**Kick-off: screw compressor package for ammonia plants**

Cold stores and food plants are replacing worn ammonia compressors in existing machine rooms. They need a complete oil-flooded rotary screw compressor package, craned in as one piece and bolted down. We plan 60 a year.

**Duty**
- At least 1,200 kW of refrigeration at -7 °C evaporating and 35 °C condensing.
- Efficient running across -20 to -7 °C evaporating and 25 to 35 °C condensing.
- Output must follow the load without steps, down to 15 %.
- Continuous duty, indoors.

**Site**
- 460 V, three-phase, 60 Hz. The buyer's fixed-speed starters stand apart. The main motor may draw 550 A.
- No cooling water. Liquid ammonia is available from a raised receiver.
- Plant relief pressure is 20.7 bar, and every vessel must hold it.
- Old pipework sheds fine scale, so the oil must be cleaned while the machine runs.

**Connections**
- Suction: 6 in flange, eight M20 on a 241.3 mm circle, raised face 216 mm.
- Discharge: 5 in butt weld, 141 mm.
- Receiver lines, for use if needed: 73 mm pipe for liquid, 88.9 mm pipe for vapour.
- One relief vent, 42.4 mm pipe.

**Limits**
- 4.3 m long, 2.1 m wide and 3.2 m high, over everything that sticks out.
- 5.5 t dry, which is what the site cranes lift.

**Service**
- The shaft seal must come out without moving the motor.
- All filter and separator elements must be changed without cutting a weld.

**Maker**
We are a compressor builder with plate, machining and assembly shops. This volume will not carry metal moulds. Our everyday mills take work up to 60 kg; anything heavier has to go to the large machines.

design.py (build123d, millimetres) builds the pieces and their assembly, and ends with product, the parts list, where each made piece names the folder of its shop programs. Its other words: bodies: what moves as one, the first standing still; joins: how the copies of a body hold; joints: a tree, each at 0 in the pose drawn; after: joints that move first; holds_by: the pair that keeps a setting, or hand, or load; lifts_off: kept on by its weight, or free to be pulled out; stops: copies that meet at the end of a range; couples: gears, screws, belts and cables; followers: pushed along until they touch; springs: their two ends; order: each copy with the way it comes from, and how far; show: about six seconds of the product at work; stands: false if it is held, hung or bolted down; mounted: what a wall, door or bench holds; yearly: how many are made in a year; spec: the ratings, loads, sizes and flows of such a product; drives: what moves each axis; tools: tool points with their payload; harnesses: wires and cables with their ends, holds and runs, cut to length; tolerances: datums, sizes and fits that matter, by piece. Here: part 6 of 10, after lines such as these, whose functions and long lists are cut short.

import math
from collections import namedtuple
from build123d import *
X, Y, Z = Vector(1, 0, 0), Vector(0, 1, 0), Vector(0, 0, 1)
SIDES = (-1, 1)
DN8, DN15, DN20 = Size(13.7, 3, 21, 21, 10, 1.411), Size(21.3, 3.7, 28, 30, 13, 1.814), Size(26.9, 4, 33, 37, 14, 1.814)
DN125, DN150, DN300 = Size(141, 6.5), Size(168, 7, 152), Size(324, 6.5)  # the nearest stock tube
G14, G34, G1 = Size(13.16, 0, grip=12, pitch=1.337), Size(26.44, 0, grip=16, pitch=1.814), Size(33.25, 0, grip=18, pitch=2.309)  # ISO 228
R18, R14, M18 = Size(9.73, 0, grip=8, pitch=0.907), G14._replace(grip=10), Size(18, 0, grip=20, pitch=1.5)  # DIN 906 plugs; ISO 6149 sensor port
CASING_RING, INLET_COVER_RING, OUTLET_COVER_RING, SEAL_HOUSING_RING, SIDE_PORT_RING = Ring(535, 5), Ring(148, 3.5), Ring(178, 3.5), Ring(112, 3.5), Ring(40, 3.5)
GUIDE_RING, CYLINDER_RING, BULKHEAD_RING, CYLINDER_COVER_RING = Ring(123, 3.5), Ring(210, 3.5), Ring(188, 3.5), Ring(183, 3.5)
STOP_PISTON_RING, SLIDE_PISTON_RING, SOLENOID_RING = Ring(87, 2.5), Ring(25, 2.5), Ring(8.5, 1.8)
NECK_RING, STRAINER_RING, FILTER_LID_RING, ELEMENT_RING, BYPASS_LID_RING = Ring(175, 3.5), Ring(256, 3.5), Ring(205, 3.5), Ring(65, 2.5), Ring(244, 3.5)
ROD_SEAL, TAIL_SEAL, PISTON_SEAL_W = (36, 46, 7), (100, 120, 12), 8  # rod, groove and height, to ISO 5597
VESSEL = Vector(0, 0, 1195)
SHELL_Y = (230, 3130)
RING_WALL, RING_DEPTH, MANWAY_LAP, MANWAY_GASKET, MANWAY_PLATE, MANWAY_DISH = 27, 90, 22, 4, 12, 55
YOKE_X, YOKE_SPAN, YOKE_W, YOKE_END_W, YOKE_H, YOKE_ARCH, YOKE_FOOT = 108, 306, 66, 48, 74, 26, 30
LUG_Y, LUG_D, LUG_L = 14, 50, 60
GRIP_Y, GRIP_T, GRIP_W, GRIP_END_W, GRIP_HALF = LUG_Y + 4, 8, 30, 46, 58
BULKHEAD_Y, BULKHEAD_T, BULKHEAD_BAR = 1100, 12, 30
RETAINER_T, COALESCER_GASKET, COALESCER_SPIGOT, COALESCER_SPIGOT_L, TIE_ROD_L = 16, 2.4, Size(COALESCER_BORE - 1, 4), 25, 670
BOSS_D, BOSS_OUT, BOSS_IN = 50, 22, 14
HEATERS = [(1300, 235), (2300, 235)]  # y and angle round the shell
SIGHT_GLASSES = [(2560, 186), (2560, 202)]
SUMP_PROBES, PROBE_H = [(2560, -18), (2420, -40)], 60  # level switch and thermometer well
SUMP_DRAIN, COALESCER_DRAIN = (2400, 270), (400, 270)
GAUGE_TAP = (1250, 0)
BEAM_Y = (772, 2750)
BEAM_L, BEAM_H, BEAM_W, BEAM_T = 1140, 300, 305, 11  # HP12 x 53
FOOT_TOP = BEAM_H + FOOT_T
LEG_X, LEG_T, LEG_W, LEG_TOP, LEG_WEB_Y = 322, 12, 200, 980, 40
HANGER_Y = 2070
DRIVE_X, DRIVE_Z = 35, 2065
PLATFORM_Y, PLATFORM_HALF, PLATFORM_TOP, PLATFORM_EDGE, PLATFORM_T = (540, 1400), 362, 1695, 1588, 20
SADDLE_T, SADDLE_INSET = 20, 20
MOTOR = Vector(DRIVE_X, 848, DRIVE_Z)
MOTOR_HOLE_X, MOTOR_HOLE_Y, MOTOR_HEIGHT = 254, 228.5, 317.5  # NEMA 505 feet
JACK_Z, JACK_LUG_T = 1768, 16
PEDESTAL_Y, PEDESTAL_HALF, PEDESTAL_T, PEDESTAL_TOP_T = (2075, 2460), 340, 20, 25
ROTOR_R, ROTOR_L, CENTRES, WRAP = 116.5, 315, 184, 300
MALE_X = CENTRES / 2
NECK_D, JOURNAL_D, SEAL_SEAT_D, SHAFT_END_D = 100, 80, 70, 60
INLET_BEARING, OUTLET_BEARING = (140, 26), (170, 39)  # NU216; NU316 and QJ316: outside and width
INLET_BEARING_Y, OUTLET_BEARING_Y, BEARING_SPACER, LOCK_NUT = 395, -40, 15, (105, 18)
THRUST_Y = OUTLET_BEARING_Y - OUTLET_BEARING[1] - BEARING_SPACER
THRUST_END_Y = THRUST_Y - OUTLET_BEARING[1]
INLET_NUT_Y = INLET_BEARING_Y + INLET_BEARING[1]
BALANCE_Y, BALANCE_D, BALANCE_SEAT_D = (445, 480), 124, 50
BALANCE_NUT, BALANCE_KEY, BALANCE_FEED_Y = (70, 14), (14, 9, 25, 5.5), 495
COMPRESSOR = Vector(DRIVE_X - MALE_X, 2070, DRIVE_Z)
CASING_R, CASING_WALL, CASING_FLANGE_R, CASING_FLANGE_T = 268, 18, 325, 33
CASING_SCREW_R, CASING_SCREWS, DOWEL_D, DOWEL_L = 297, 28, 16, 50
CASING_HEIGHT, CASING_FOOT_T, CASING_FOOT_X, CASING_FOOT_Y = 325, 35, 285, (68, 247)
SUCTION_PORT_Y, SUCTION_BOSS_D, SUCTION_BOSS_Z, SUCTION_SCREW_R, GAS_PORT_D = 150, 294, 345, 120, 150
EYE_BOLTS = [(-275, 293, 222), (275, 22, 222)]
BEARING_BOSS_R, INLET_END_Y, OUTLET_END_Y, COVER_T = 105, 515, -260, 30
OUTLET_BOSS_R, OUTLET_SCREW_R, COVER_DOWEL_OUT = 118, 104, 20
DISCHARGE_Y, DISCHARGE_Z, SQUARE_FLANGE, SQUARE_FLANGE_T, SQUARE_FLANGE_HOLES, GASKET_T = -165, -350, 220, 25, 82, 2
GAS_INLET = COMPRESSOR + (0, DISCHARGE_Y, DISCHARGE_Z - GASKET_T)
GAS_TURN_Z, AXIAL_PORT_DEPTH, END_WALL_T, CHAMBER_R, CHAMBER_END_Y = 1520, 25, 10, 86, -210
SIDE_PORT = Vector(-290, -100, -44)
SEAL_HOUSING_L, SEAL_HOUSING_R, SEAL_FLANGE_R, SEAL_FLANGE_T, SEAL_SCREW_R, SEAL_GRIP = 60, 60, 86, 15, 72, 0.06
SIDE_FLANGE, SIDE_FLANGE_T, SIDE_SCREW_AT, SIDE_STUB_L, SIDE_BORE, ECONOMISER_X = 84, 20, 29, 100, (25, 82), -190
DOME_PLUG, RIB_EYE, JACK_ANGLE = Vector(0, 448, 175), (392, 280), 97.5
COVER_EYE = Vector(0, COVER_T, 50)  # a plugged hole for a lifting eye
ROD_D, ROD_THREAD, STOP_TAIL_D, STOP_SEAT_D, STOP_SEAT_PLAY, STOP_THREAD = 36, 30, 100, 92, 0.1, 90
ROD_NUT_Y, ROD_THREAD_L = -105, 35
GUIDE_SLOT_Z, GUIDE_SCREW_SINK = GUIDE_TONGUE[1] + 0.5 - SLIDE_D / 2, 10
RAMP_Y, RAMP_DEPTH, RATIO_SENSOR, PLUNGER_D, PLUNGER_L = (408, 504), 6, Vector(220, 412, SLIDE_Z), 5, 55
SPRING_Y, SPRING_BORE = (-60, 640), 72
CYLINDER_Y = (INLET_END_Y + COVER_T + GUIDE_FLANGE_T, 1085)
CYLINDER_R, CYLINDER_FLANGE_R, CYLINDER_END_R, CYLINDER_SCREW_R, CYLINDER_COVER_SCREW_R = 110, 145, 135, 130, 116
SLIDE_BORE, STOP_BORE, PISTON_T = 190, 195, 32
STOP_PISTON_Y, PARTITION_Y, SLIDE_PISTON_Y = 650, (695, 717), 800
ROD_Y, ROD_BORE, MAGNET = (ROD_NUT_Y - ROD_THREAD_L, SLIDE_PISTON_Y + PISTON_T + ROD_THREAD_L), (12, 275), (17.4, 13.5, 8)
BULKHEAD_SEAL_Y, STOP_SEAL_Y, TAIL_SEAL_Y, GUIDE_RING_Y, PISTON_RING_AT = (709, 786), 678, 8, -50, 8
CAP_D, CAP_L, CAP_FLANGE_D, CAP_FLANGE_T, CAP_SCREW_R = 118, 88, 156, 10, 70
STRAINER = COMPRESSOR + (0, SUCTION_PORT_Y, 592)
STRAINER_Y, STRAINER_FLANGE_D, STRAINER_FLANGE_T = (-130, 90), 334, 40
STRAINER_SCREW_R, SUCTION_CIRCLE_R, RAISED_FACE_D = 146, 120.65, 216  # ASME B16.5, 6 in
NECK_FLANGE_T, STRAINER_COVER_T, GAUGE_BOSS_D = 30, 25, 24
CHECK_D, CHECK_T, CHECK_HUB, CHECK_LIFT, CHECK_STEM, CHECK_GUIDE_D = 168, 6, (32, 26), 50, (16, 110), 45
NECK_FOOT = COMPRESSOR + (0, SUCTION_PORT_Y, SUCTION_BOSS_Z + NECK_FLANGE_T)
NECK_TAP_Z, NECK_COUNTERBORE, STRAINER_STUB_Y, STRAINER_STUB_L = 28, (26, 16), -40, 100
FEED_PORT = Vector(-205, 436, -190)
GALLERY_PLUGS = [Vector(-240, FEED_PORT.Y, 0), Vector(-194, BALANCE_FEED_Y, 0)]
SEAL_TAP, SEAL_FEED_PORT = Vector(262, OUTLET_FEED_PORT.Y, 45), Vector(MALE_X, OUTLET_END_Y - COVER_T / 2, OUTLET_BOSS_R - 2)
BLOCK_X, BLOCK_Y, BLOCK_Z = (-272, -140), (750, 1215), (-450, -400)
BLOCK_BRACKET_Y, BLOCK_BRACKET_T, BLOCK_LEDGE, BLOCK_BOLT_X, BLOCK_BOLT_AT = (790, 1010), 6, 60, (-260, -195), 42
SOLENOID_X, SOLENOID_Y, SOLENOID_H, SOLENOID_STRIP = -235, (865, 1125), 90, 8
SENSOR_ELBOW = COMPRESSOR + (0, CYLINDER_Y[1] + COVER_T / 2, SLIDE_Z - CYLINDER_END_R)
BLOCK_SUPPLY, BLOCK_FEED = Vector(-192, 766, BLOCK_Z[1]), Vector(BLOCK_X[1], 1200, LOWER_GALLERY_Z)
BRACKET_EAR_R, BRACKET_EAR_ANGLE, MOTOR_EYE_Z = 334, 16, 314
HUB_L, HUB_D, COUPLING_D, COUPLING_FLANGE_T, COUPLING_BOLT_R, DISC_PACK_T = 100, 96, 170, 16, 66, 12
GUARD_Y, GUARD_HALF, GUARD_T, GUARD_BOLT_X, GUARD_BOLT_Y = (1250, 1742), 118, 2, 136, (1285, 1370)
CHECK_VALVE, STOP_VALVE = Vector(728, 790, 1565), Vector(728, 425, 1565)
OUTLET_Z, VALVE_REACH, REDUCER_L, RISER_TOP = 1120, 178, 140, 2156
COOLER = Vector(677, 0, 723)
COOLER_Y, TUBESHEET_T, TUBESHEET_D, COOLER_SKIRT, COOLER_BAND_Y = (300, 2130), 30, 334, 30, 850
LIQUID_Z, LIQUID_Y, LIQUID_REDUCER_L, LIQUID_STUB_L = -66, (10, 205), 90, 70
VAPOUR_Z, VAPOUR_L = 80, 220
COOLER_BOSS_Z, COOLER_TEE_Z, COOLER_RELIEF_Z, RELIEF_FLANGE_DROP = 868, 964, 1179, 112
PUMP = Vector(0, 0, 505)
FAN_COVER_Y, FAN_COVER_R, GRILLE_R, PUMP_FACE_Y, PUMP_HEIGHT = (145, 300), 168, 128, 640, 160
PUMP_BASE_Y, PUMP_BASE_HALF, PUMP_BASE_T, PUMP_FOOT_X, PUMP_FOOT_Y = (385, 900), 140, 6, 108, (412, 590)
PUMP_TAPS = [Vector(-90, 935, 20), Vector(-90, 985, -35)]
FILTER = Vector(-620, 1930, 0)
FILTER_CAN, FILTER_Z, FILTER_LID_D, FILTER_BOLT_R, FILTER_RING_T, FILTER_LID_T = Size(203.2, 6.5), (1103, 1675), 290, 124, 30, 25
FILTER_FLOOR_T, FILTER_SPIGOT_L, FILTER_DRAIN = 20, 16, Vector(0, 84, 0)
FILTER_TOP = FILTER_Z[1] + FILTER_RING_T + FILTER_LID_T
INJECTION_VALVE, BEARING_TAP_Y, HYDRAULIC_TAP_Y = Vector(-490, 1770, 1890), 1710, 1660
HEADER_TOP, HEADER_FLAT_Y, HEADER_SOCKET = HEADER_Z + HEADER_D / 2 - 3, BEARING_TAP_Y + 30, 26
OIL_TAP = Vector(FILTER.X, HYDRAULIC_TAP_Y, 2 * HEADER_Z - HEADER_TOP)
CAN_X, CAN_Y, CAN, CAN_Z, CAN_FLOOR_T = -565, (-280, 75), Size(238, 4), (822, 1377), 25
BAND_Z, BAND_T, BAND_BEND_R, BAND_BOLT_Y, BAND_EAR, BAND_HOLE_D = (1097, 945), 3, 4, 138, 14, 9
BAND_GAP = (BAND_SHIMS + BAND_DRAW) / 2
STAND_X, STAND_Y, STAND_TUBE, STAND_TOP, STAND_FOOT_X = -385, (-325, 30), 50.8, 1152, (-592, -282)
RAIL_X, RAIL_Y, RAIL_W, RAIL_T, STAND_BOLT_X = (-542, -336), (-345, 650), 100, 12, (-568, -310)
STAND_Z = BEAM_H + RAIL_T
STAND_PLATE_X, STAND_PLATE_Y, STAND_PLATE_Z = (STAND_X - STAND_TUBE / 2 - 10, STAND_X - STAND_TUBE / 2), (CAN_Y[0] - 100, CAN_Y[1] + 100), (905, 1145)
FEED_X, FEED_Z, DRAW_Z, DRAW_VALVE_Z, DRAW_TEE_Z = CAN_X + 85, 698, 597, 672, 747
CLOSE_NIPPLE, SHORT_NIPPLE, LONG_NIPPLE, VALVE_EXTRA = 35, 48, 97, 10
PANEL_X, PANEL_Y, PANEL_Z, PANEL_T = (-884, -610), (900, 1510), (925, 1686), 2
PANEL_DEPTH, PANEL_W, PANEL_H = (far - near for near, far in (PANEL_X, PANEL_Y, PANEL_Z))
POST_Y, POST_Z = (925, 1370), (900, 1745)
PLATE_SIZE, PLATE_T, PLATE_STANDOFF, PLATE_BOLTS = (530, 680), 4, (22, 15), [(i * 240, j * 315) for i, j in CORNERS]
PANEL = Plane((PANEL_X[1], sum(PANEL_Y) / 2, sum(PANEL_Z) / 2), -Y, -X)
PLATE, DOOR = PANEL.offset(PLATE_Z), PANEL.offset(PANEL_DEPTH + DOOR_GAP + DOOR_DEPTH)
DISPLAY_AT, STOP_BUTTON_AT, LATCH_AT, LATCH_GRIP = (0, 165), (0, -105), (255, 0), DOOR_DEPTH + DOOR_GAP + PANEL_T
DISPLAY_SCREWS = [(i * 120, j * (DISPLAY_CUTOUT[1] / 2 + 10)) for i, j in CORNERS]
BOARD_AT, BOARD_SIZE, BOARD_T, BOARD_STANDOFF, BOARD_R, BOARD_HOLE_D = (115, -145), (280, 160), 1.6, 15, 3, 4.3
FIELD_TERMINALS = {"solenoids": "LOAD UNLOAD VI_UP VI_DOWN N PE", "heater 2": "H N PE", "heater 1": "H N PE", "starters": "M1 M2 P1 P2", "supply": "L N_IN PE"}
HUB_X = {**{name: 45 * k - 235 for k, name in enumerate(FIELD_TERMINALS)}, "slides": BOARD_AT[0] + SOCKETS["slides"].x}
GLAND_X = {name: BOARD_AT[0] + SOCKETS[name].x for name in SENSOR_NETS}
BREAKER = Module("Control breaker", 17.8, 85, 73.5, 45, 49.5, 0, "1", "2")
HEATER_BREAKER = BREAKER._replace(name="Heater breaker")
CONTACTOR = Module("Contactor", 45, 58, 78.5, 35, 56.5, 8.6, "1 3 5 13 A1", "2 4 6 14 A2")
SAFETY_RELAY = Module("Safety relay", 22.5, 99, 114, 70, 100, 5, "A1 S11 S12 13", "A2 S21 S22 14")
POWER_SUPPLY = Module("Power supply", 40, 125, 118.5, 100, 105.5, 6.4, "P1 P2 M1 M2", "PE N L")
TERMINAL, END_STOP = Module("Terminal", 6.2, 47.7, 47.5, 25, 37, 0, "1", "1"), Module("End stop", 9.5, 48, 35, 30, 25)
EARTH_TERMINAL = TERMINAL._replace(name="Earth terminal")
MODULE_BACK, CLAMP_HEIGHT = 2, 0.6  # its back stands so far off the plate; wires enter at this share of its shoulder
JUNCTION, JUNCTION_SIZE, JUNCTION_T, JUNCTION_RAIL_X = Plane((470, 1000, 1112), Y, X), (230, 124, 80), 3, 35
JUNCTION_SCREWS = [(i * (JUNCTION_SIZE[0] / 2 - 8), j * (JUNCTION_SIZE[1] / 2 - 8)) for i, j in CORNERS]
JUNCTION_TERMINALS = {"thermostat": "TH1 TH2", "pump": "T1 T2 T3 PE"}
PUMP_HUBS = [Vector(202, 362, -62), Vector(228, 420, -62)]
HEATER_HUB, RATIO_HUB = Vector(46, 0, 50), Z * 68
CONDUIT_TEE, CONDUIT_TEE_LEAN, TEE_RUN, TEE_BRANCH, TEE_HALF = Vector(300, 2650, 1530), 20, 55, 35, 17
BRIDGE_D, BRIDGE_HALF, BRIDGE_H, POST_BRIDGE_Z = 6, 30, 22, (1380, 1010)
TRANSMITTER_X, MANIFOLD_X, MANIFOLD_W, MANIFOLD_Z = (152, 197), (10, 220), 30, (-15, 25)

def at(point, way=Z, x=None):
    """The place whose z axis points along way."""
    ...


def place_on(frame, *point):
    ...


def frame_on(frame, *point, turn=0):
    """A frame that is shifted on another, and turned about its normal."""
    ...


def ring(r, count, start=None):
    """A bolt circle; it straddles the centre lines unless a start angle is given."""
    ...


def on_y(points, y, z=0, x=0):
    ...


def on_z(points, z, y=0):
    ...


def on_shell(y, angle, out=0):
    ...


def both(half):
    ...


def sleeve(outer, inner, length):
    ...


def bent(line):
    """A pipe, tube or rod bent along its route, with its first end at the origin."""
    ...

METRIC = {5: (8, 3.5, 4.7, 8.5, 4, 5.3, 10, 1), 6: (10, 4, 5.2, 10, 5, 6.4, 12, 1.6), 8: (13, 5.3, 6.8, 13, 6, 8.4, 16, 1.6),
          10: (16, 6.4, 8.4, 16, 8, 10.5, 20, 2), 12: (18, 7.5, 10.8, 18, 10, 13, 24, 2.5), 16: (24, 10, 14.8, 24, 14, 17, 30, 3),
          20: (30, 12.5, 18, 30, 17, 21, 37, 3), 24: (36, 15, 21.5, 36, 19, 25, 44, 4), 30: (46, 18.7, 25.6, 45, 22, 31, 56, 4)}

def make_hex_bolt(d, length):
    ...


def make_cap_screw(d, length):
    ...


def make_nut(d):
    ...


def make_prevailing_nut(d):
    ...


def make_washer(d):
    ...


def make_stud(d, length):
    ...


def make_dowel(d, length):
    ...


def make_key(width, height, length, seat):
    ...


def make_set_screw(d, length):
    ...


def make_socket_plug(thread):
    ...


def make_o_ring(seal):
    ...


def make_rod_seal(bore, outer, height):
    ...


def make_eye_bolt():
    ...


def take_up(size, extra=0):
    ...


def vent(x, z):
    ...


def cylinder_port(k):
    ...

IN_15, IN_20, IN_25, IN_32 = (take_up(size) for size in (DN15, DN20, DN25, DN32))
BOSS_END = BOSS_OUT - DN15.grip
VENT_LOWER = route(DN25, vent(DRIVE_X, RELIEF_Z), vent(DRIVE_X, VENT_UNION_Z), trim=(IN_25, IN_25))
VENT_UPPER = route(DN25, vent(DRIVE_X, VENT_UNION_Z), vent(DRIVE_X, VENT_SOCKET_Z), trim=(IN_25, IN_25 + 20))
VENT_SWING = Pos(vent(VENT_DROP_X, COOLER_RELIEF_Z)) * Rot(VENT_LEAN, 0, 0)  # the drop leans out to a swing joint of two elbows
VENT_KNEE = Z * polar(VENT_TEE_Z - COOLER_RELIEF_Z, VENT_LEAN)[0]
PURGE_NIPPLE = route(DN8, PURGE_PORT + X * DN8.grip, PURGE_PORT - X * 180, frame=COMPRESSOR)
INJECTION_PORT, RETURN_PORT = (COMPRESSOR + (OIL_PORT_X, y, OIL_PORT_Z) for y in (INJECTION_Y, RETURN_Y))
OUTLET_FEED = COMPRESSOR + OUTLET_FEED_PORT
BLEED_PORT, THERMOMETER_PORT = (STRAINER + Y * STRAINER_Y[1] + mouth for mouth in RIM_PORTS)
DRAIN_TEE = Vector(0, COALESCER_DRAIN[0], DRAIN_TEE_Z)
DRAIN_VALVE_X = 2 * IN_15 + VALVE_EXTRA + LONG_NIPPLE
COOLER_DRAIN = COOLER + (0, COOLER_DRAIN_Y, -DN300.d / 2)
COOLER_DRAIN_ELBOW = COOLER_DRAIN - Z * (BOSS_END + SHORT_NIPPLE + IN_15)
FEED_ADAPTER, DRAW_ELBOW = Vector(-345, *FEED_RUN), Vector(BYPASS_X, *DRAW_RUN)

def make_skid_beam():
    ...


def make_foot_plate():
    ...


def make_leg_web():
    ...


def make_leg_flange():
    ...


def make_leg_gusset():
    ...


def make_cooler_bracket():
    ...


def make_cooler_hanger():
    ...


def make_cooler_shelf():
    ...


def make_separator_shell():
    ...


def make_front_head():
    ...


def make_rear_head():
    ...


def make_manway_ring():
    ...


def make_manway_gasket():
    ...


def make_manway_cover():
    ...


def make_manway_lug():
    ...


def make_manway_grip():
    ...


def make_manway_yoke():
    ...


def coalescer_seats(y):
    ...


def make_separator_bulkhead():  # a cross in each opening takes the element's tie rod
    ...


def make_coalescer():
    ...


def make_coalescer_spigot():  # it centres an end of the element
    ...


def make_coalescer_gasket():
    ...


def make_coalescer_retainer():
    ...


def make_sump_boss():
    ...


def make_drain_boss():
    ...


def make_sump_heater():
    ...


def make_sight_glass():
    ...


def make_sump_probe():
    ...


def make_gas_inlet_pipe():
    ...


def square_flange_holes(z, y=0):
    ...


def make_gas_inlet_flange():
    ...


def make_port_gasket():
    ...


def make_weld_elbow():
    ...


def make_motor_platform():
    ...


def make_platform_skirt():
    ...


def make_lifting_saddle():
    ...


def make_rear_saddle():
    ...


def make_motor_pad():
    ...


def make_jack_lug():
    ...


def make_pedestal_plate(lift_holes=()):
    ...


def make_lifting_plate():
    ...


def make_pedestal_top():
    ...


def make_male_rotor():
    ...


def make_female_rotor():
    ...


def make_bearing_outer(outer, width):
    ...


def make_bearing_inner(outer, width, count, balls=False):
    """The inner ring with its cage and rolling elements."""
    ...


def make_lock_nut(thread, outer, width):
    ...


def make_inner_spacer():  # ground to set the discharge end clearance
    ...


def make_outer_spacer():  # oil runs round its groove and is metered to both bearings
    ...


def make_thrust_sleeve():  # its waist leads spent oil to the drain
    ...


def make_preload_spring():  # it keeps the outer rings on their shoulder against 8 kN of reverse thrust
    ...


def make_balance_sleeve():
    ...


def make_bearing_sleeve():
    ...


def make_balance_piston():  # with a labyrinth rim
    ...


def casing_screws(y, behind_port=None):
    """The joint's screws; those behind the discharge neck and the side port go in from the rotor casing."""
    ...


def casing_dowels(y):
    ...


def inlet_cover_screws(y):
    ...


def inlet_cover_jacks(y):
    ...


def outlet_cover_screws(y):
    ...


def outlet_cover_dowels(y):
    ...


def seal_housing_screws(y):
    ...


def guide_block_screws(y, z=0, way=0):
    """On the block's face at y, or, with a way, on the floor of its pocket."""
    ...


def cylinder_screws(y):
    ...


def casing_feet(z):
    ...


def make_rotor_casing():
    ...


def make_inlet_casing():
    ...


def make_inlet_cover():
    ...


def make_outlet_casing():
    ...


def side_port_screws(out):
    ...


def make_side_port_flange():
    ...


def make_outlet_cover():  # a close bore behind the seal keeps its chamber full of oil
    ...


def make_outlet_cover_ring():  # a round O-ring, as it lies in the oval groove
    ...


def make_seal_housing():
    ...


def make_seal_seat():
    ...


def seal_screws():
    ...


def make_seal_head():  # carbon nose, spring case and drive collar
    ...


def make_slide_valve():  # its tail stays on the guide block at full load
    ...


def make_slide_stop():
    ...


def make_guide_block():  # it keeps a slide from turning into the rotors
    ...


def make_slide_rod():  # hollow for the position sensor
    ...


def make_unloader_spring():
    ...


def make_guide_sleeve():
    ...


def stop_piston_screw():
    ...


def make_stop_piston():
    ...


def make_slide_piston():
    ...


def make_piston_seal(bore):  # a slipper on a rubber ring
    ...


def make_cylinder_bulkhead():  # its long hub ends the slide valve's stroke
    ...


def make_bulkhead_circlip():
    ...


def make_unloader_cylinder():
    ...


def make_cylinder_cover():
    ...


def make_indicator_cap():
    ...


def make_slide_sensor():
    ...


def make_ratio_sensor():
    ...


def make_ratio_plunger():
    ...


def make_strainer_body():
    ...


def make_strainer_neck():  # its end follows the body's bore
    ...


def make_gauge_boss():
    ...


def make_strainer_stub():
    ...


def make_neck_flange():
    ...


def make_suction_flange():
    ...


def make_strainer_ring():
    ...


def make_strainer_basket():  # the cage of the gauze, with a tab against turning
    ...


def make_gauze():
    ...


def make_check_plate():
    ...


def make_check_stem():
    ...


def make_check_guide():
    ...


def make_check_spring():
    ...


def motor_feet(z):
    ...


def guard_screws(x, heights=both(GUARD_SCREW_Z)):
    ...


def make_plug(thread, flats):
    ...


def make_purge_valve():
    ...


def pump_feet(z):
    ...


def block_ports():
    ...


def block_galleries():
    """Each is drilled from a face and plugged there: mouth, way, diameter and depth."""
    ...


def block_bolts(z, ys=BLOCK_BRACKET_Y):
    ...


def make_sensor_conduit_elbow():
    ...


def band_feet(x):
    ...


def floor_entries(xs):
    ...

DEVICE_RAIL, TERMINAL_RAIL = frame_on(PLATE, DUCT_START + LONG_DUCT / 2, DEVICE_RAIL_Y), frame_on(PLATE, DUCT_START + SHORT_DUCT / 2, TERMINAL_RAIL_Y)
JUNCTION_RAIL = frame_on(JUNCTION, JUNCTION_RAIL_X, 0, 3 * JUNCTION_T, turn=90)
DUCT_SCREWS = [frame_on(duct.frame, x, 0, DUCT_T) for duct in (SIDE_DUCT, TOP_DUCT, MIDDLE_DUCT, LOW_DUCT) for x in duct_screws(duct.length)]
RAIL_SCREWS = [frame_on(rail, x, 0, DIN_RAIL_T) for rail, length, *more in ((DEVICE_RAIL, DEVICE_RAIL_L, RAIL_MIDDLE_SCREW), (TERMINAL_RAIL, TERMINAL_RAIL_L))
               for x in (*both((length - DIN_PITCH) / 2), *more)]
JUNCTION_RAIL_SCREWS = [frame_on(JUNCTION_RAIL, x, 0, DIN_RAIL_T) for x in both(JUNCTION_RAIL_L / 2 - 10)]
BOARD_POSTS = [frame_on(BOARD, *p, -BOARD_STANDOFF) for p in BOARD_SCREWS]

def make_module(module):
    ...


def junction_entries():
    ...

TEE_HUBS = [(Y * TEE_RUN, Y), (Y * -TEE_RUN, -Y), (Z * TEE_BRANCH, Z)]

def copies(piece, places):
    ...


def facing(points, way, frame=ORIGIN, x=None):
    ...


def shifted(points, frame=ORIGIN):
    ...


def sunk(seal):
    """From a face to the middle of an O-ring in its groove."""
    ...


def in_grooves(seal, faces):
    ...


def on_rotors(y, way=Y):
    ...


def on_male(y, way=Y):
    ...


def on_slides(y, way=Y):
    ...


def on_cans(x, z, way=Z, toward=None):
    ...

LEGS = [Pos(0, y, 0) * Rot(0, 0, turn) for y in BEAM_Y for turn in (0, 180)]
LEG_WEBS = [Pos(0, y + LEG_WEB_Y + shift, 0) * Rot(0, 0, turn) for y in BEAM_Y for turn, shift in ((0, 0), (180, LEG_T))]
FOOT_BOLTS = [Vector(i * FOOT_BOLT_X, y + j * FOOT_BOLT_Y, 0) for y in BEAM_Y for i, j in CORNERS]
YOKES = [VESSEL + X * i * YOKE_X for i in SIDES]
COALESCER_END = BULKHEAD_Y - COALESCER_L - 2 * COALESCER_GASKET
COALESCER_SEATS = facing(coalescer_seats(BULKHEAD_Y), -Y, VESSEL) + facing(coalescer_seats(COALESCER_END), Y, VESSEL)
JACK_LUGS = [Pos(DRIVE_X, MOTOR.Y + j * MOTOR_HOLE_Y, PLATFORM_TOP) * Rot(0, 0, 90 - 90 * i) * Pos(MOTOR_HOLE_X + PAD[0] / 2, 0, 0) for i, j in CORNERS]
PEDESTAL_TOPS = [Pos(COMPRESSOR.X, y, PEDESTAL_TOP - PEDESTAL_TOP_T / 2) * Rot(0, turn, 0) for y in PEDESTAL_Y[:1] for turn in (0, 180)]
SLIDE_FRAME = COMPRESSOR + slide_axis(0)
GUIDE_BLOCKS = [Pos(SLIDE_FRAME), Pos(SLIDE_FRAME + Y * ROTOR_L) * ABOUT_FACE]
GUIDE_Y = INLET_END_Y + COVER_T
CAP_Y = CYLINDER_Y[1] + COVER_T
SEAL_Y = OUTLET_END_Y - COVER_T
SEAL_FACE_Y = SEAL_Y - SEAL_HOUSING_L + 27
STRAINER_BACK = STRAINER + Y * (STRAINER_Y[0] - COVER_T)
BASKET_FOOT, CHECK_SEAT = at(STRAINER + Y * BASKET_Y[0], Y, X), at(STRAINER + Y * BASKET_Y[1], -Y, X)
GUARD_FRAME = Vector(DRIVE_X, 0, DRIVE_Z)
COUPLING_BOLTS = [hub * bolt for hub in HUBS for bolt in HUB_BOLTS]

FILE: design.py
LIQUID_MOUTH = COOLER + (0, LIQUID_Y[0], LIQUID_Z)
VAPOUR_ROOT = COOLER + (0, COOLER_Y[1] + 95, VAPOUR_Z)
BANDS = [Vector(CAN_X, y, z) for y in CAN_Y for z in BAND_Z]
BAND_BOLTS = [centre + Y * i * BAND_BOLT_Y for centre in BANDS for i in SIDES]
STAND_BOLTS = [Vector(x, y, STAND_Z + STAND_TUBE) for y in STAND_Y for x in STAND_BOLT_X]
CAN_FLOOR_Z = CAN_Z[0] - CAN_FLOOR_T
CHARGE_VALVE = vent(COOLER.X, COOLER_TEE_Z) - Y * (2 * IN_15 + VALVE_EXTRA + CLOSE_NIPPLE)
COOLER_DRAIN_VALVE = COOLER_DRAIN_ELBOW - Y * (2 * IN_15 + VALVE_EXTRA + SHORT_NIPPLE)
COOLER_GUARD_VALVE = COOLER_DRAIN_VALVE - Y * (2 * (IN_15 + VALVE_EXTRA) + SHORT_NIPPLE)
SUMP_DRAIN_VALVE = on_shell(*SUMP_DRAIN, BOSS_END + SHORT_NIPPLE + IN_15 + VALVE_EXTRA).position
DRAIN_VALVES = [at(DRAIN_TEE + X * DRAIN_VALVE_X, Y, X), at(COOLER_GUARD_VALVE, -X - Z, -Y), at(SUMP_DRAIN_VALVE, -X, -Z),
                at(DRAIN_TEE - X * DRAIN_VALVE_X, -Y, -X), at(COOLER_DRAIN_VALVE, -X + Z, -Y)]
GAUGE_Y = CAN_Y[0] - 2 * IN_15 - SHORT_NIPPLE
DISPLAY, STOP_BUTTON, LATCH = (frame_on(DOOR, *p) for p in (DISPLAY_AT, STOP_BUTTON_AT, LATCH_AT))
PANEL_HUBS, PANEL_GLANDS = ({name: Plane(place_on(PANEL, p), X, -Z) for name, p in zip(xs, floor_entries(xs))} for xs in (HUB_X, GLAND_X))
JUNCTION_ENTRIES = [Plane(JUNCTION.location * at(mouth, -way)) for _, mouth, way in junction_entries()]
GLANDS = PANEL_GLANDS | {"junction box": JUNCTION_ENTRIES[3]}
LEFT_WALL, DOOR_BACK = Plane(place_on(PANEL, PANEL_T - PANEL_W / 2, 0), X, -Y), Plane(place_on(DOOR, 0, 0, -PANEL_T), Y, X)
EARTH_STUDS = [frame_on(LEFT_WALL, -60, -280), frame_on(DOOR_BACK, 210, 40)]
TIE_MOUNTS = [frame_on(LEFT_WALL, -130, 340, turn=90), frame_on(LEFT_WALL, -235, 250), frame_on(DOOR_BACK, 210, -110)]
SOLENOIDS = [COMPRESSOR + (SOLENOID_X, y, BLOCK_Z[1]) for y in SOLENOID_Y]
HEATER_HEADS = [Plane(on_shell(*p, BOSS_OUT) * Rot(0, 0, turn)) for p, turn in zip(HEATERS, (-90, 180))]
HEATER_HUBS = [Plane(head.location * at(HEATER_HUB, X)) for head in HEATER_HEADS]
MANIFOLD = on_shell(*GAUGE_TAP, BOSS_OUT).position
DISCHARGE_TAP, CUT_OUT_TAP = (Plane(MANIFOLD + (x, 0, MANIFOLD_Z[1]), Y, Z) for x in TRANSMITTER_X)
SUCTION_TAP, OIL_PRESSURE_TAP, THERMOMETER = Plane(NECK_FOOT + (0, DN150.d / 2 + BOSS_OUT, NECK_TAP_Z), -Z, Y), Plane(OIL_TAP, X - Y, -Z), Plane(THERMOMETER_PORT, -Z, X)
TEE_FRAME = Plane(Pos(CONDUIT_TEE) * Rot(CONDUIT_TEE_LEAN, 0, 0))
TEE_MOUTHS = [Plane(TEE_FRAME.location * at(*hub)) for hub in TEE_HUBS]
PUMP_HUB, PUMP_ELBOW = (Plane(PUMP + hub, X, -Z) for hub in PUMP_HUBS)
RATIO_ELBOW = Plane(COMPRESSOR + RATIO_SENSOR + X * RATIO_HUB.Z, -TEE_FRAME.z_dir, X)
BRIDGES = [Plane((PANEL_X[1] + STAND_TUBE / 2, POST_Y[1] + STAND_TUBE / 2, z), Z, Y) for z in POST_BRIDGE_Z]


def behind(frame, by):
    """The place of a nut or screw that bears on the back of a wall."""
    return frame.location * at(Z * -by, -Z)


def terminals(groups, *names):
    return [(name, (EARTH_TERMINAL if mark == "PE" else TERMINAL)._replace(upper=mark, lower=mark)) for name in names or groups for mark in groups[name].split()]


def fill_rails(*rows):
    """Each row is a rail, where it starts, and its groups of modules, which stand between end stops."""
    fitted, stop = [], (None, END_STOP)
    for rail, x, *groups in rows:
        for tag, module in [stop, *(item for items in groups for item in (*items, stop))]:
            number = 1 + sum(other.module.name == module.name for other in fitted)
            fitted.append(Fitted(tag, module, f"{module.name}-{number}", frame_on(rail, x + module.width / 2, 0, MODULE_BACK)))
            x += module.width
    return fitted


Fitted = namedtuple("Fitted", "tag module copy frame")
RAIL_GEAR = fill_rails((DEVICE_RAIL, -174, [("F1", HEATER_BREAKER), ("F2", BREAKER), ("F3", BREAKER), ("K3", CONTACTOR), ("K1", CONTACTOR), ("K2", CONTACTOR)]),
                       (DEVICE_RAIL, 66, [("K0", SAFETY_RELAY)], [("G1", POWER_SUPPLY)]),
                       (TERMINAL_RAIL, -70, terminals(FIELD_TERMINALS)),
                       (JUNCTION_RAIL, -33, *(terminals(JUNCTION_TERMINALS, name) for name in JUNCTION_TERMINALS)))
GEAR = {fitted.tag: fitted for fitted in RAIL_GEAR}


def on_rails(module):
    return copies(make_module(module), [fitted.frame.location for fitted in RAIL_GEAR if fitted.module.name == module.name])


def located(frames, z=0):
    return [frame.offset(z).location for frame in frames]


# Standard parts that serve in several places; their copies are numbered in this order
STOCK = {
    "Foot washer": {"separator": shifted(FOOT_BOLTS, Z * FOOT_TOP), "motor": shifted(motor_feet(40 - MOTOR_HEIGHT), MOTOR)},
    "Foot nut": {"separator": facing(FOOT_BOLTS, -Z, Z * (BEAM_H - BEAM_T)), "motor": shifted(motor_feet(43 - MOTOR_HEIGHT), MOTOR)},
    "Heavy washer": {"manway": facing(YOKES, -Y, Y * -YOKE_H), "compressor": facing(casing_feet(CASING_FOOT_T - CASING_HEIGHT), Z, COMPRESSOR)},
    "Hex nut": {"coupling": [bolt * at(Z * -(COUPLING_FLANGE_T + DISC_PACK_T), -Z) for bolt in COUPLING_BOLTS], "coalescers": facing(coalescer_seats(COALESCER_END - RETAINER_T), -Y, VESSEL)},
    "Casing screw": {"inlet": facing(casing_screws(ROTOR_L + CASING_FLANGE_T), Y, COMPRESSOR), "outlet": facing(casing_screws(-CASING_FLANGE_T, False), -Y, COMPRESSOR),
                     "back": facing(casing_screws(CASING_FLANGE_T, True), Y, COMPRESSOR)},
    "Cover screw": {"inlet": facing(inlet_cover_screws(INLET_END_Y + COVER_T), Y, COMPRESSOR), "outlet": facing(outlet_cover_screws(SEAL_Y), -Y, COMPRESSOR),
                    "cylinder": facing(on_y(ring(CYLINDER_COVER_SCREW_R, 8), CAP_Y), Y, SLIDE_FRAME)},
    "Short bolt": {"jacking": facing(inlet_cover_jacks(INLET_END_Y + COVER_T), Y, COMPRESSOR), "pump motor": facing(pump_feet(-PUMP_HEIGHT - PUMP_BASE_T), -Z, PUMP)},
    "Taper plug": {"block": [at(COMPRESSOR + mouth, -way) for mouth, way, *_ in block_galleries()], "web": [at(COMPRESSOR + Y * INLET_END_Y, Y)]},
    "Rod seal": {"bulkhead": [on_slides(y, way) for y, way in zip(BULKHEAD_SEAL_Y, both(Y))], "slide stop": [on_slides(STOP_SEAL_Y)]},
    "Screw plug": {"strainer": [at(STRAINER + (-150 - STRAINER_STUB_L, STRAINER_STUB_Y, 0), -X)], "filter": [at(FILTER + FILTER_DRAIN + Z * (FILTER_Z[0] - FILTER_FLOOR_T), -Z)]},
    "Hex screw": {"guard": [screw for i in SIDES for screw in facing(guard_screws(i * GUARD_HALF), X * i, GUARD_FRAME)],
                  "junction box": located(frame_on(JUNCTION, *p, JUNCTION_SIZE[2] + JUNCTION_T) for p in JUNCTION_SCREWS)},
    "Filter bolt": {"oil filter": shifted(on_z(ring(FILTER_BOLT_R, 8), FILTER_TOP), FILTER), "strainer": facing(on_y(ring(STRAINER_SCREW_R, 8), -STRAINER_COVER_T), -Y, STRAINER_BACK)},
    "Plate bolt": {"panel": located(frame_on(PLATE, *p) for p in PLATE_BOLTS), "valve block": facing(block_bolts(BLOCK_Z[0] - BLOCK_BRACKET_T), -Z, COMPRESSOR)},
    "Band bolt": {"ears": facing(BAND_BOLTS, -X, X * -(BAND_GAP + BAND_T)), "feet": facing(band_feet(STAND_PLATE_X[1]), X, x=Z)},
    "Band nut": {"ears": facing(BAND_BOLTS, X, X * (BAND_GAP + BAND_T)), "feet": facing(band_feet(STAND_PLATE_X[0] - BAND_T), -X, x=Z)},
    "Union nipple": {"lower": [Pos(VENT_LOWER.start)], "upper": [Pos(VENT_UPPER.start)], "swing": [VENT_SWING * at(VENT_KNEE + Y * IN_25, Y)]},
    "Pipe tee": {"feed": on_cans(FEED_X, FEED_Z, toward=Y), "gauge": on_cans(CAN_X, DRAW_TEE_Z, -Y, Z), "draw": on_cans(CAN_X, DRAW_Z, toward=Y),
                 "charge": [at(vent(COOLER.X, COOLER_TEE_Z), -Y, Z)]},
    "Close nipple": {"valves": on_cans(CAN_X, DRAW_TEE_Z - IN_15, -Z) + on_cans(CAN_X, DRAW_Z + IN_15), "charge": [at(vent(COOLER.X, COOLER_TEE_Z) - Y * IN_15, -Y)],
                     "feed": [at((FEED_X, CAN_Y[1] + IN_15, FEED_Z), Y)]},
    "Short nipple": {"draw": on_cans(CAN_X, DRAW_TEE_Z + IN_15), "gauge": facing([(FEED_X, CAN_Y[0] - IN_15, FEED_Z), (CAN_X, CAN_Y[0] - IN_15, DRAW_Z)], -Y),
                     "elbow": [at(DRAW_ELBOW + Y * IN_15, Y)]},
    "Tube elbow": {"lines": [*facing([cylinder_port(k) for k in (0, 2, 3)], Z, COMPRESSOR, -X), at(COMPRESSOR + BLOCK_FEED, X, -Z), *facing(PUMP_TAPS, -X, PUMP, -Y)],
                   "seal feed": [at(COMPRESSOR + SEAL_TAP, X, Z)]},
    "Tube connector": {"block": shifted(block_ports(), COMPRESSOR), "casing": [at(OUTLET_FEED), at(COMPRESSOR + FEED_PORT, -Z), at(RETURN_PORT, -X), at(COMPRESSOR + cylinder_port(1))],
                       "header": shifted([(FILTER.X, y, HEADER_TOP) for y in (BEARING_TAP_Y, HYDRAULIC_TAP_Y)]), "seal feed": [Pos(COMPRESSOR + SEAL_FEED_PORT)]},
    "Door screw": {"display": [behind(frame_on(DISPLAY, *p), PANEL_T) for p in DISPLAY_SCREWS], "latch": [behind(LATCH, LATCH_GRIP + 3)]},
    "Pan screw": {"ducts": located(DUCT_SCREWS), "board": located(BOARD_POSTS, BOARD_STANDOFF + BOARD_T), "rails": located(RAIL_SCREWS), "junction box": located(JUNCTION_RAIL_SCREWS)},
    "Control connector": {"panel": located(PANEL_HUBS.values()), "heaters": located(HEATER_HUBS), "tee": located(TEE_MOUTHS), "junction box": located(JUNCTION_ENTRIES[1:2])},
}


def stocked(piece, name):
    return copies(piece, [place for places in STOCK[name].values() for place in places])


if __name__ == "__main__":
    assembly = Compound(children=[
        *copies(make_skid_beam(), shifted([Y * y for y in BEAM_Y])),  # Skid beam
        *copies(make_foot_plate(), [leg * Pos(0, 0, BEAM_H) for leg in LEGS]),  # Foot plate
        *copies(make_hex_bolt(20, 60), facing(FOOT_BOLTS, Z, Z * (FOOT_TOP + METRIC[20][7]))),  # Foot bolt
        *stocked(make_washer(20), "Foot washer"),  # Foot washer
        *stocked(make_nut(20), "Foot nut"),  # Foot nut
        *copies(make_leg_web(), LEG_WEBS),  # Leg web
        *copies(make_leg_flange(), LEGS),  # Leg flange
        *copies(make_leg_gusset(), LEGS),  # Leg gusset
        Pos(0, BEAM_Y[0] - 1.5 * LEG_T, 0) * make_cooler_bracket(),  # Cooler bracket-1
        Pos(0, BEAM_Y[0], 0) * make_cooler_shelf(),  # Cooler shelf-1
        Pos(0, HANGER_Y, 0) * make_cooler_hanger(),  # Cooler hanger-1
        Pos(VESSEL) * make_separator_shell(),  # Separator shell-1
        Pos(VESSEL + Y * SHELL_Y[0]) * make_front_head(),  # Front head-1
        Pos(VESSEL + Y * SHELL_Y[1]) * make_rear_head(),  # Rear head-1
        Pos(VESSEL) * make_manway_ring(),  # Manway ring-1
        Pos(VESSEL + Y * RING_DEPTH) * make_manway_gasket(),  # Manway gasket-1
        Pos(VESSEL + Y * (RING_DEPTH + MANWAY_GASKET)) * make_manway_cover(),  # Manway cover-1
        *copies(make_manway_lug(), facing(YOKES, -Y, Y * LUG_Y)),  # Manway lug
        Pos(VESSEL + Y * GRIP_Y) * make_manway_grip(),  # Manway grip-1
        *copies(make_manway_yoke(), shifted(YOKES)),  # Manway yoke
        *copies(make_stud(24, 160), facing(YOKES, -Y, Y * (LUG_Y + 34 - 160))),  # Manway stud
        *stocked(make_washer(24), "Heavy washer"),  # Heavy washer
        *copies(make_nut(24), facing(YOKES, -Y, Y * (-YOKE_H - 4))),  # Manway nut
        Pos(VESSEL + Y * BULKHEAD_Y) * make_separator_bulkhead(),  # Separator bulkhead-1
        *copies(make_coalescer(), facing(coalescer_seats(BULKHEAD_Y - COALESCER_GASKET), -Y, VESSEL)),  # Coalescer
        *copies(make_coalescer_spigot(), COALESCER_SEATS),  # Coalescer spigot
        *copies(make_coalescer_gasket(), COALESCER_SEATS),  # Coalescer gasket
        *copies(make_coalescer_retainer(), facing(coalescer_seats(COALESCER_END), -Y, VESSEL)),  # Coalescer retainer
        *copies(make_stud(12, TIE_ROD_L), facing(coalescer_seats(BULKHEAD_Y + BULKHEAD_T - TIE_ROD_L), -Y, VESSEL)),  # Coalescer rod
        *copies(make_sump_boss(), [on_shell(*p) for p in HEATERS + SIGHT_GLASSES + SUMP_PROBES]),  # Sump boss
        *copies(make_drain_boss(), [*(on_shell(*p) for p in (SUMP_DRAIN, COALESCER_DRAIN, GAUGE_TAP)), at(COOLER_DRAIN, -Z)]),  # Drain boss
        *copies(make_sump_heater(), located(HEATER_HEADS)),  # Sump heater
        *copies(make_sight_glass(), [on_shell(*p, BOSS_OUT) for p in SIGHT_GLASSES]),  # Sight glass
        on_shell(*SUMP_PROBES[0], BOSS_OUT) * make_sump_probe(),  # Level switch-1
        on_shell(*SUMP_PROBES[1], BOSS_OUT) * make_sump_probe(),  # Oil thermometer-1
        Pos(GAS_INLET.X, GAS_INLET.Y, GAS_TURN_Z) * make_gas_inlet_pipe(),  # Gas inlet pipe-1
        Pos(GAS_INLET) * make_gas_inlet_flange(),  # Gas inlet flange-1
        Pos(GAS_INLET) * make_port_gasket(),  # Port gasket-1
        *copies(make_hex_bolt(20, 55), facing(square_flange_holes(-SQUARE_FLANGE_T), -Z, GAS_INLET)),  # Port bolt
        *copies(make_weld_elbow(), [at((GAS_INLET.X, GAS_INLET.Y, GAS_TURN_Z - DN150.reach), Z, -Y), Pos(CHECK_VALVE.X, CHECK_VALVE.Y, OUTLET_Z)]),  # Weld elbow
        Pos(DRIVE_X, PLATFORM_Y[0], PLATFORM_TOP) * make_motor_platform(),  # Motor platform-1
        *copies(make_platform_skirt(), shifted([(DRIVE_X + i * (PLATFORM_HALF - PLATFORM_T / 2), PLATFORM_Y[0], PLATFORM_TOP) for i in SIDES])),  # Platform skirt
        Pos(DRIVE_X, PLATFORM_Y[0] + SADDLE_INSET, 0) * make_lifting_saddle(),  # Lifting saddle-1
        Pos(DRIVE_X, PLATFORM_Y[1] - SADDLE_INSET - SADDLE_T, 0) * make_rear_saddle(),  # Rear saddle-1
        *copies(make_motor_pad(), shifted(motor_feet(PLATFORM_TOP - DRIVE_Z), MOTOR)),  # Motor pad
        *copies(make_jack_lug(), JACK_LUGS),  # Jack lug

        *copies(make_hex_bolt(16, 80), [lug * at((51, 0, JACK_Z - PLATFORM_TOP), X) for lug in JACK_LUGS]),  # Jack screw
        Pos(COMPRESSOR.X, PEDESTAL_Y[0], 0) * make_pedestal_plate(),  # Pedestal plate-1
        Pos(COMPRESSOR.X, PEDESTAL_Y[1], 0) * make_lifting_plate(),  # Lifting plate-1
        *copies(make_pedestal_top(), PEDESTAL_TOPS),  # Pedestal top

        Pos(COMPRESSOR) * make_rotor_casing(),  # Rotor casing-1
        Pos(COMPRESSOR) * make_inlet_casing(),  # Inlet casing-1
        Pos(COMPRESSOR) * make_outlet_casing(),  # Outlet casing-1
        *copies(make_o_ring(CASING_RING), in_grooves(CASING_RING, [at(COMPRESSOR, Y), at(COMPRESSOR + Y * ROTOR_L, -Y)])),  # Casing O-ring
        *copies(make_dowel(DOWEL_D, DOWEL_L), facing(casing_dowels(-DOWEL_L / 2) + casing_dowels(ROTOR_L - DOWEL_L / 2) + outlet_cover_dowels(OUTLET_END_Y - COVER_DOWEL_OUT), Y, COMPRESSOR)),  # Casing dowel
        *stocked(make_cap_screw(16, 60), "Casing screw"),  # Casing screw
        *copies(make_eye_bolt(), facing([*EYE_BOLTS, MOTOR + Z * MOTOR_EYE_Z - COMPRESSOR], Z, COMPRESSOR, X + Y)),  # Eye bolt
        *copies(make_hex_bolt(24, 65), facing(casing_feet(CASING_FOOT_T - CASING_HEIGHT + 4), Z, COMPRESSOR)),  # Compressor foot bolt
        Pos(COMPRESSOR + X * MALE_X) * make_male_rotor(),  # Male rotor-1
        Pos(COMPRESSOR - X * MALE_X) * make_female_rotor(),  # Female rotor-1
        *copies(make_bearing_outer(*INLET_BEARING), on_rotors(INLET_BEARING_Y)),  # Inlet bearing outer
        *copies(make_bearing_inner(*INLET_BEARING, 18), on_rotors(INLET_BEARING_Y)),  # Inlet bearing inner
        *copies(make_bearing_outer(*OUTLET_BEARING), on_rotors(OUTLET_BEARING_Y, -Y)),  # Outlet bearing outer
        *copies(make_bearing_inner(*OUTLET_BEARING, 14), on_rotors(OUTLET_BEARING_Y, -Y)),  # Outlet bearing inner
        *copies(make_bearing_outer(*OUTLET_BEARING), on_rotors(THRUST_Y, -Y)),  # Thrust bearing outer
        *copies(make_bearing_inner(*OUTLET_BEARING, 12, balls=True), on_rotors(THRUST_Y, -Y)),  # Thrust bearing inner
        *copies(make_inner_spacer(), on_rotors(THRUST_Y)),  # Inner spacer
        *copies(make_outer_spacer(), on_rotors(THRUST_Y)),  # Outer spacer
        *copies(make_lock_nut(JOURNAL_D, *LOCK_NUT), on_rotors(THRUST_END_Y, -Y) + on_rotors(INLET_NUT_Y)),  # Rotor lock nut
        *copies(make_thrust_sleeve(), on_rotors(THRUST_END_Y, -Y)),  # Thrust sleeve
        *copies(make_preload_spring(), on_rotors(OUTLET_END_Y)),  # Preload spring
        on_male(INLET_NUT_Y) * make_balance_sleeve(),  # Balance sleeve-1
        on_rotors(INLET_NUT_Y)[1] * make_bearing_sleeve(),  # Bearing sleeve-1
        Pos(COMPRESSOR + (MALE_X, sum(BALANCE_Y) / 2, BALANCE_SEAT_D / 2)) * make_key(*BALANCE_KEY),  # Balance key-1
        on_male(BALANCE_Y[0]) * Rot(0, 0, -90) * make_balance_piston(),  # Balance piston-1
        on_male(BALANCE_Y[1]) * make_lock_nut(BALANCE_SEAT_D, *BALANCE_NUT),  # Balance piston nut-1
        Pos(COMPRESSOR + Y * INLET_END_Y) * make_inlet_cover(),  # Inlet cover-1
        *stocked(make_cap_screw(12, 50), "Cover screw"),  # Cover screw
        *copies(make_o_ring(INLET_COVER_RING), in_grooves(INLET_COVER_RING, on_rotors(INLET_END_Y))),  # Inlet cover O-ring
        *stocked(make_hex_bolt(12, 25), "Short bolt"),  # Short bolt
        at(COMPRESSOR + Y * INLET_END_Y + COVER_EYE, Y) * make_set_screw(20, 20),  # Inlet cover plug-1
        *copies(make_socket_plug(R14), [*facing(GALLERY_PLUGS, -X, COMPRESSOR), at(COMPRESSOR + DOME_PLUG, Y)]),  # Gallery plug
        Pos(COMPRESSOR + Y * OUTLET_END_Y) * make_outlet_cover(),  # Outlet cover-1
        at(COMPRESSOR + Y * OUTLET_END_Y, -Y, X) * sunk(OUTLET_COVER_RING) * make_outlet_cover_ring(),  # Outlet cover O-ring-1
        on_male(SEAL_Y, -Y) * make_seal_housing(),  # Seal housing-1
        on_male(SEAL_Y, -Y) * sunk(SEAL_HOUSING_RING) * make_o_ring(SEAL_HOUSING_RING),  # Seal housing O-ring-1
        *copies(make_cap_screw(10, 30), facing(seal_housing_screws(SEAL_Y - SEAL_FLANGE_T), -Y, COMPRESSOR)),  # Seal housing screw
        on_male(SEAL_FACE_Y, -Y) * make_seal_seat(),  # Shaft seal seat-1
        on_male(SEAL_FACE_Y) * make_seal_head(),  # Shaft seal head-1
        *copies(make_set_screw(6, 10), [on_male(SEAL_FACE_Y) * screw for screw in seal_screws()]),  # Seal set screw
        at(COMPRESSOR + SIDE_PORT, -X, Y) * make_side_port_flange(),  # Side port flange-1
        at(COMPRESSOR + SIDE_PORT, -X) * sunk(SIDE_PORT_RING) * make_o_ring(SIDE_PORT_RING),  # Side port O-ring-1
        *copies(make_cap_screw(12, 35), facing(side_port_screws(SIDE_FLANGE_T), -X, COMPRESSOR)),  # Side port screw
        Pos(PURGE_NIPPLE.start) * bent(PURGE_NIPPLE),  # Purge nipple-1
        at(PURGE_NIPPLE.points[-1] - X * take_up(DN8), -X) * make_purge_valve(),  # Purge valve-1
        Pos(SLIDE_FRAME) * make_slide_valve(),  # Slide valve-1
        Pos(SLIDE_FRAME) * make_slide_stop(),  # Slide stop-1
        *copies(make_guide_block(), GUIDE_BLOCKS),  # Guide block
        *copies(make_cap_screw(6, 25), [guide * screw for guide in GUIDE_BLOCKS for screw in facing(guide_block_screws(GUIDE_SCREW_SINK), -Y)]),  # Guide block screw
        at(COMPRESSOR + RATIO_SENSOR, X) * make_ratio_sensor(),  # Ratio sensor-1
        at(COMPRESSOR + RATIO_SENSOR, X) * make_ratio_plunger(),  # Ratio sensor plunger-1
        Pos(SLIDE_FRAME) * make_slide_rod(),  # Slide rod-1
        on_slides(ROD_Y[1], -Y) * sleeve(*MAGNET),  # Sensor magnet-1
        *copies(make_prevailing_nut(ROD_THREAD), [on_slides(ROD_NUT_Y, -Y), on_slides(SLIDE_PISTON_Y + PISTON_T)]),  # Rod nut
        on_slides(SPRING_Y[0]) * make_unloader_spring(),  # Unloader spring-1
        Pos(SLIDE_FRAME + Y * GUIDE_Y) * make_guide_sleeve(),  # Guide sleeve-1
        on_slides(GUIDE_Y + GUIDE_RING_Y) * make_o_ring(GUIDE_RING),  # Guide sleeve O-ring-1
        on_slides(GUIDE_Y + TAIL_SEAL_Y) * make_rod_seal(*TAIL_SEAL),  # Guide sleeve seal-1
        on_slides(STOP_PISTON_Y) * make_stop_piston(),  # Stop piston-1
        on_slides(STOP_PISTON_Y + PISTON_RING_AT) * make_o_ring(STOP_PISTON_RING),  # Stop piston O-ring-1
        on_slides(STOP_PISTON_Y) * at((STOP_THREAD / 2 + 12, 0, stop_piston_screw().places[0].Z), X) * make_set_screw(6, 12),  # Stop piston screw-1
        on_slides(STOP_PISTON_Y + PISTON_T / 2) * make_piston_seal(STOP_BORE),  # Stop piston seal-1
        on_slides(SLIDE_PISTON_Y) * make_slide_piston(),  # Slide piston-1
        on_slides(SLIDE_PISTON_Y + PISTON_RING_AT) * make_o_ring(SLIDE_PISTON_RING),  # Slide piston O-ring-1
        on_slides(SLIDE_PISTON_Y + PISTON_T / 2) * make_piston_seal(SLIDE_BORE),  # Slide piston seal-1
        on_slides(PARTITION_Y[0]) * make_cylinder_bulkhead(),  # Cylinder bulkhead-1
        on_slides(sum(PARTITION_Y) / 2) * make_o_ring(BULKHEAD_RING),  # Bulkhead O-ring-1
        *stocked(make_rod_seal(*ROD_SEAL), "Rod seal"),  # Rod seal
        on_slides(PARTITION_Y[0], -Y) * make_bulkhead_circlip(),  # Bulkhead circlip-1
        Pos(SLIDE_FRAME) * make_unloader_cylinder(),  # Unloader cylinder-1
        on_slides(CYLINDER_Y[0]) * sunk(CYLINDER_RING) * make_o_ring(CYLINDER_RING),  # Cylinder O-ring-1
        *copies(make_cap_screw(12, 60), facing(cylinder_screws(CYLINDER_Y[0] + COVER_T)[:6], Y, COMPRESSOR)),  # Cylinder screw
        *copies(make_cap_screw(12, 90), facing(cylinder_screws(CYLINDER_Y[0] + COVER_T)[6:], Y, COMPRESSOR)),  # Cylinder long screw
        Pos(SLIDE_FRAME + Y * CYLINDER_Y[1]) * make_cylinder_cover(),  # Cylinder cover-1
        on_slides(CYLINDER_Y[1] - PISTON_RING_AT) * make_o_ring(CYLINDER_COVER_RING),  # Cylinder cover O-ring-1
        on_slides(CAP_Y) * make_slide_sensor(),  # Slide sensor-1
        Pos(SLIDE_FRAME + Y * CAP_Y) * make_indicator_cap(),  # Indicator cap-1
        *copies(make_cap_screw(6, 20), facing(on_y(ring(CAP_SCREW_R, 4), CAP_Y + CAP_FLANGE_T), Y, SLIDE_FRAME)),  # Indicator cap screw
        at(SENSOR_ELBOW, -Z, X) * make_sensor_conduit_elbow(),  # Sensor conduit elbow-1

        Pos(NECK_FOOT - Z * NECK_FLANGE_T) * make_neck_flange(),  # Neck flange-1
        Pos(NECK_FOOT - Z * NECK_FLANGE_T) * sunk(NECK_RING) * make_o_ring(NECK_RING),  # Neck O-ring-1
        *copies(make_cap_screw(16, 35), facing(on_z(ring(SUCTION_SCREW_R, 8), -NECK_COUNTERBORE[1]), Z, NECK_FOOT)),  # Neck screw
        Pos(NECK_FOOT) * make_strainer_neck(),  # Strainer neck-1
        at(NECK_FOOT + (0, DN150.d / 2, NECK_TAP_Z), Y) * make_gauge_boss(),  # Gauge boss-1
        Pos(STRAINER) * make_strainer_body(),  # Strainer body-1
        Pos(STRAINER + Y * STRAINER_Y[1]) * make_suction_flange(),  # Suction flange-1
        at(STRAINER + Y * STRAINER_Y[0], -Y, X) * make_strainer_ring(),  # Strainer ring-1
        at(STRAINER + (-150, STRAINER_STUB_Y, 0), -X) * make_strainer_stub(),  # Strainer stub-1
        *stocked(make_plug(G14, 19), "Screw plug"),  # Screw plug
        BASKET_FOOT * make_strainer_basket(),  # Strainer basket-1
        BASKET_FOOT * make_gauze(),  # Strainer gauze-1
        CHECK_SEAT * make_check_plate(),  # Check plate-1
        CHECK_SEAT * make_check_stem(),  # Check stem-1
        CHECK_SEAT * Pos(0, 0, CHECK_T) * make_check_spring(),  # Check spring-1
        BASKET_FOOT * make_check_guide(),  # Check guide-1
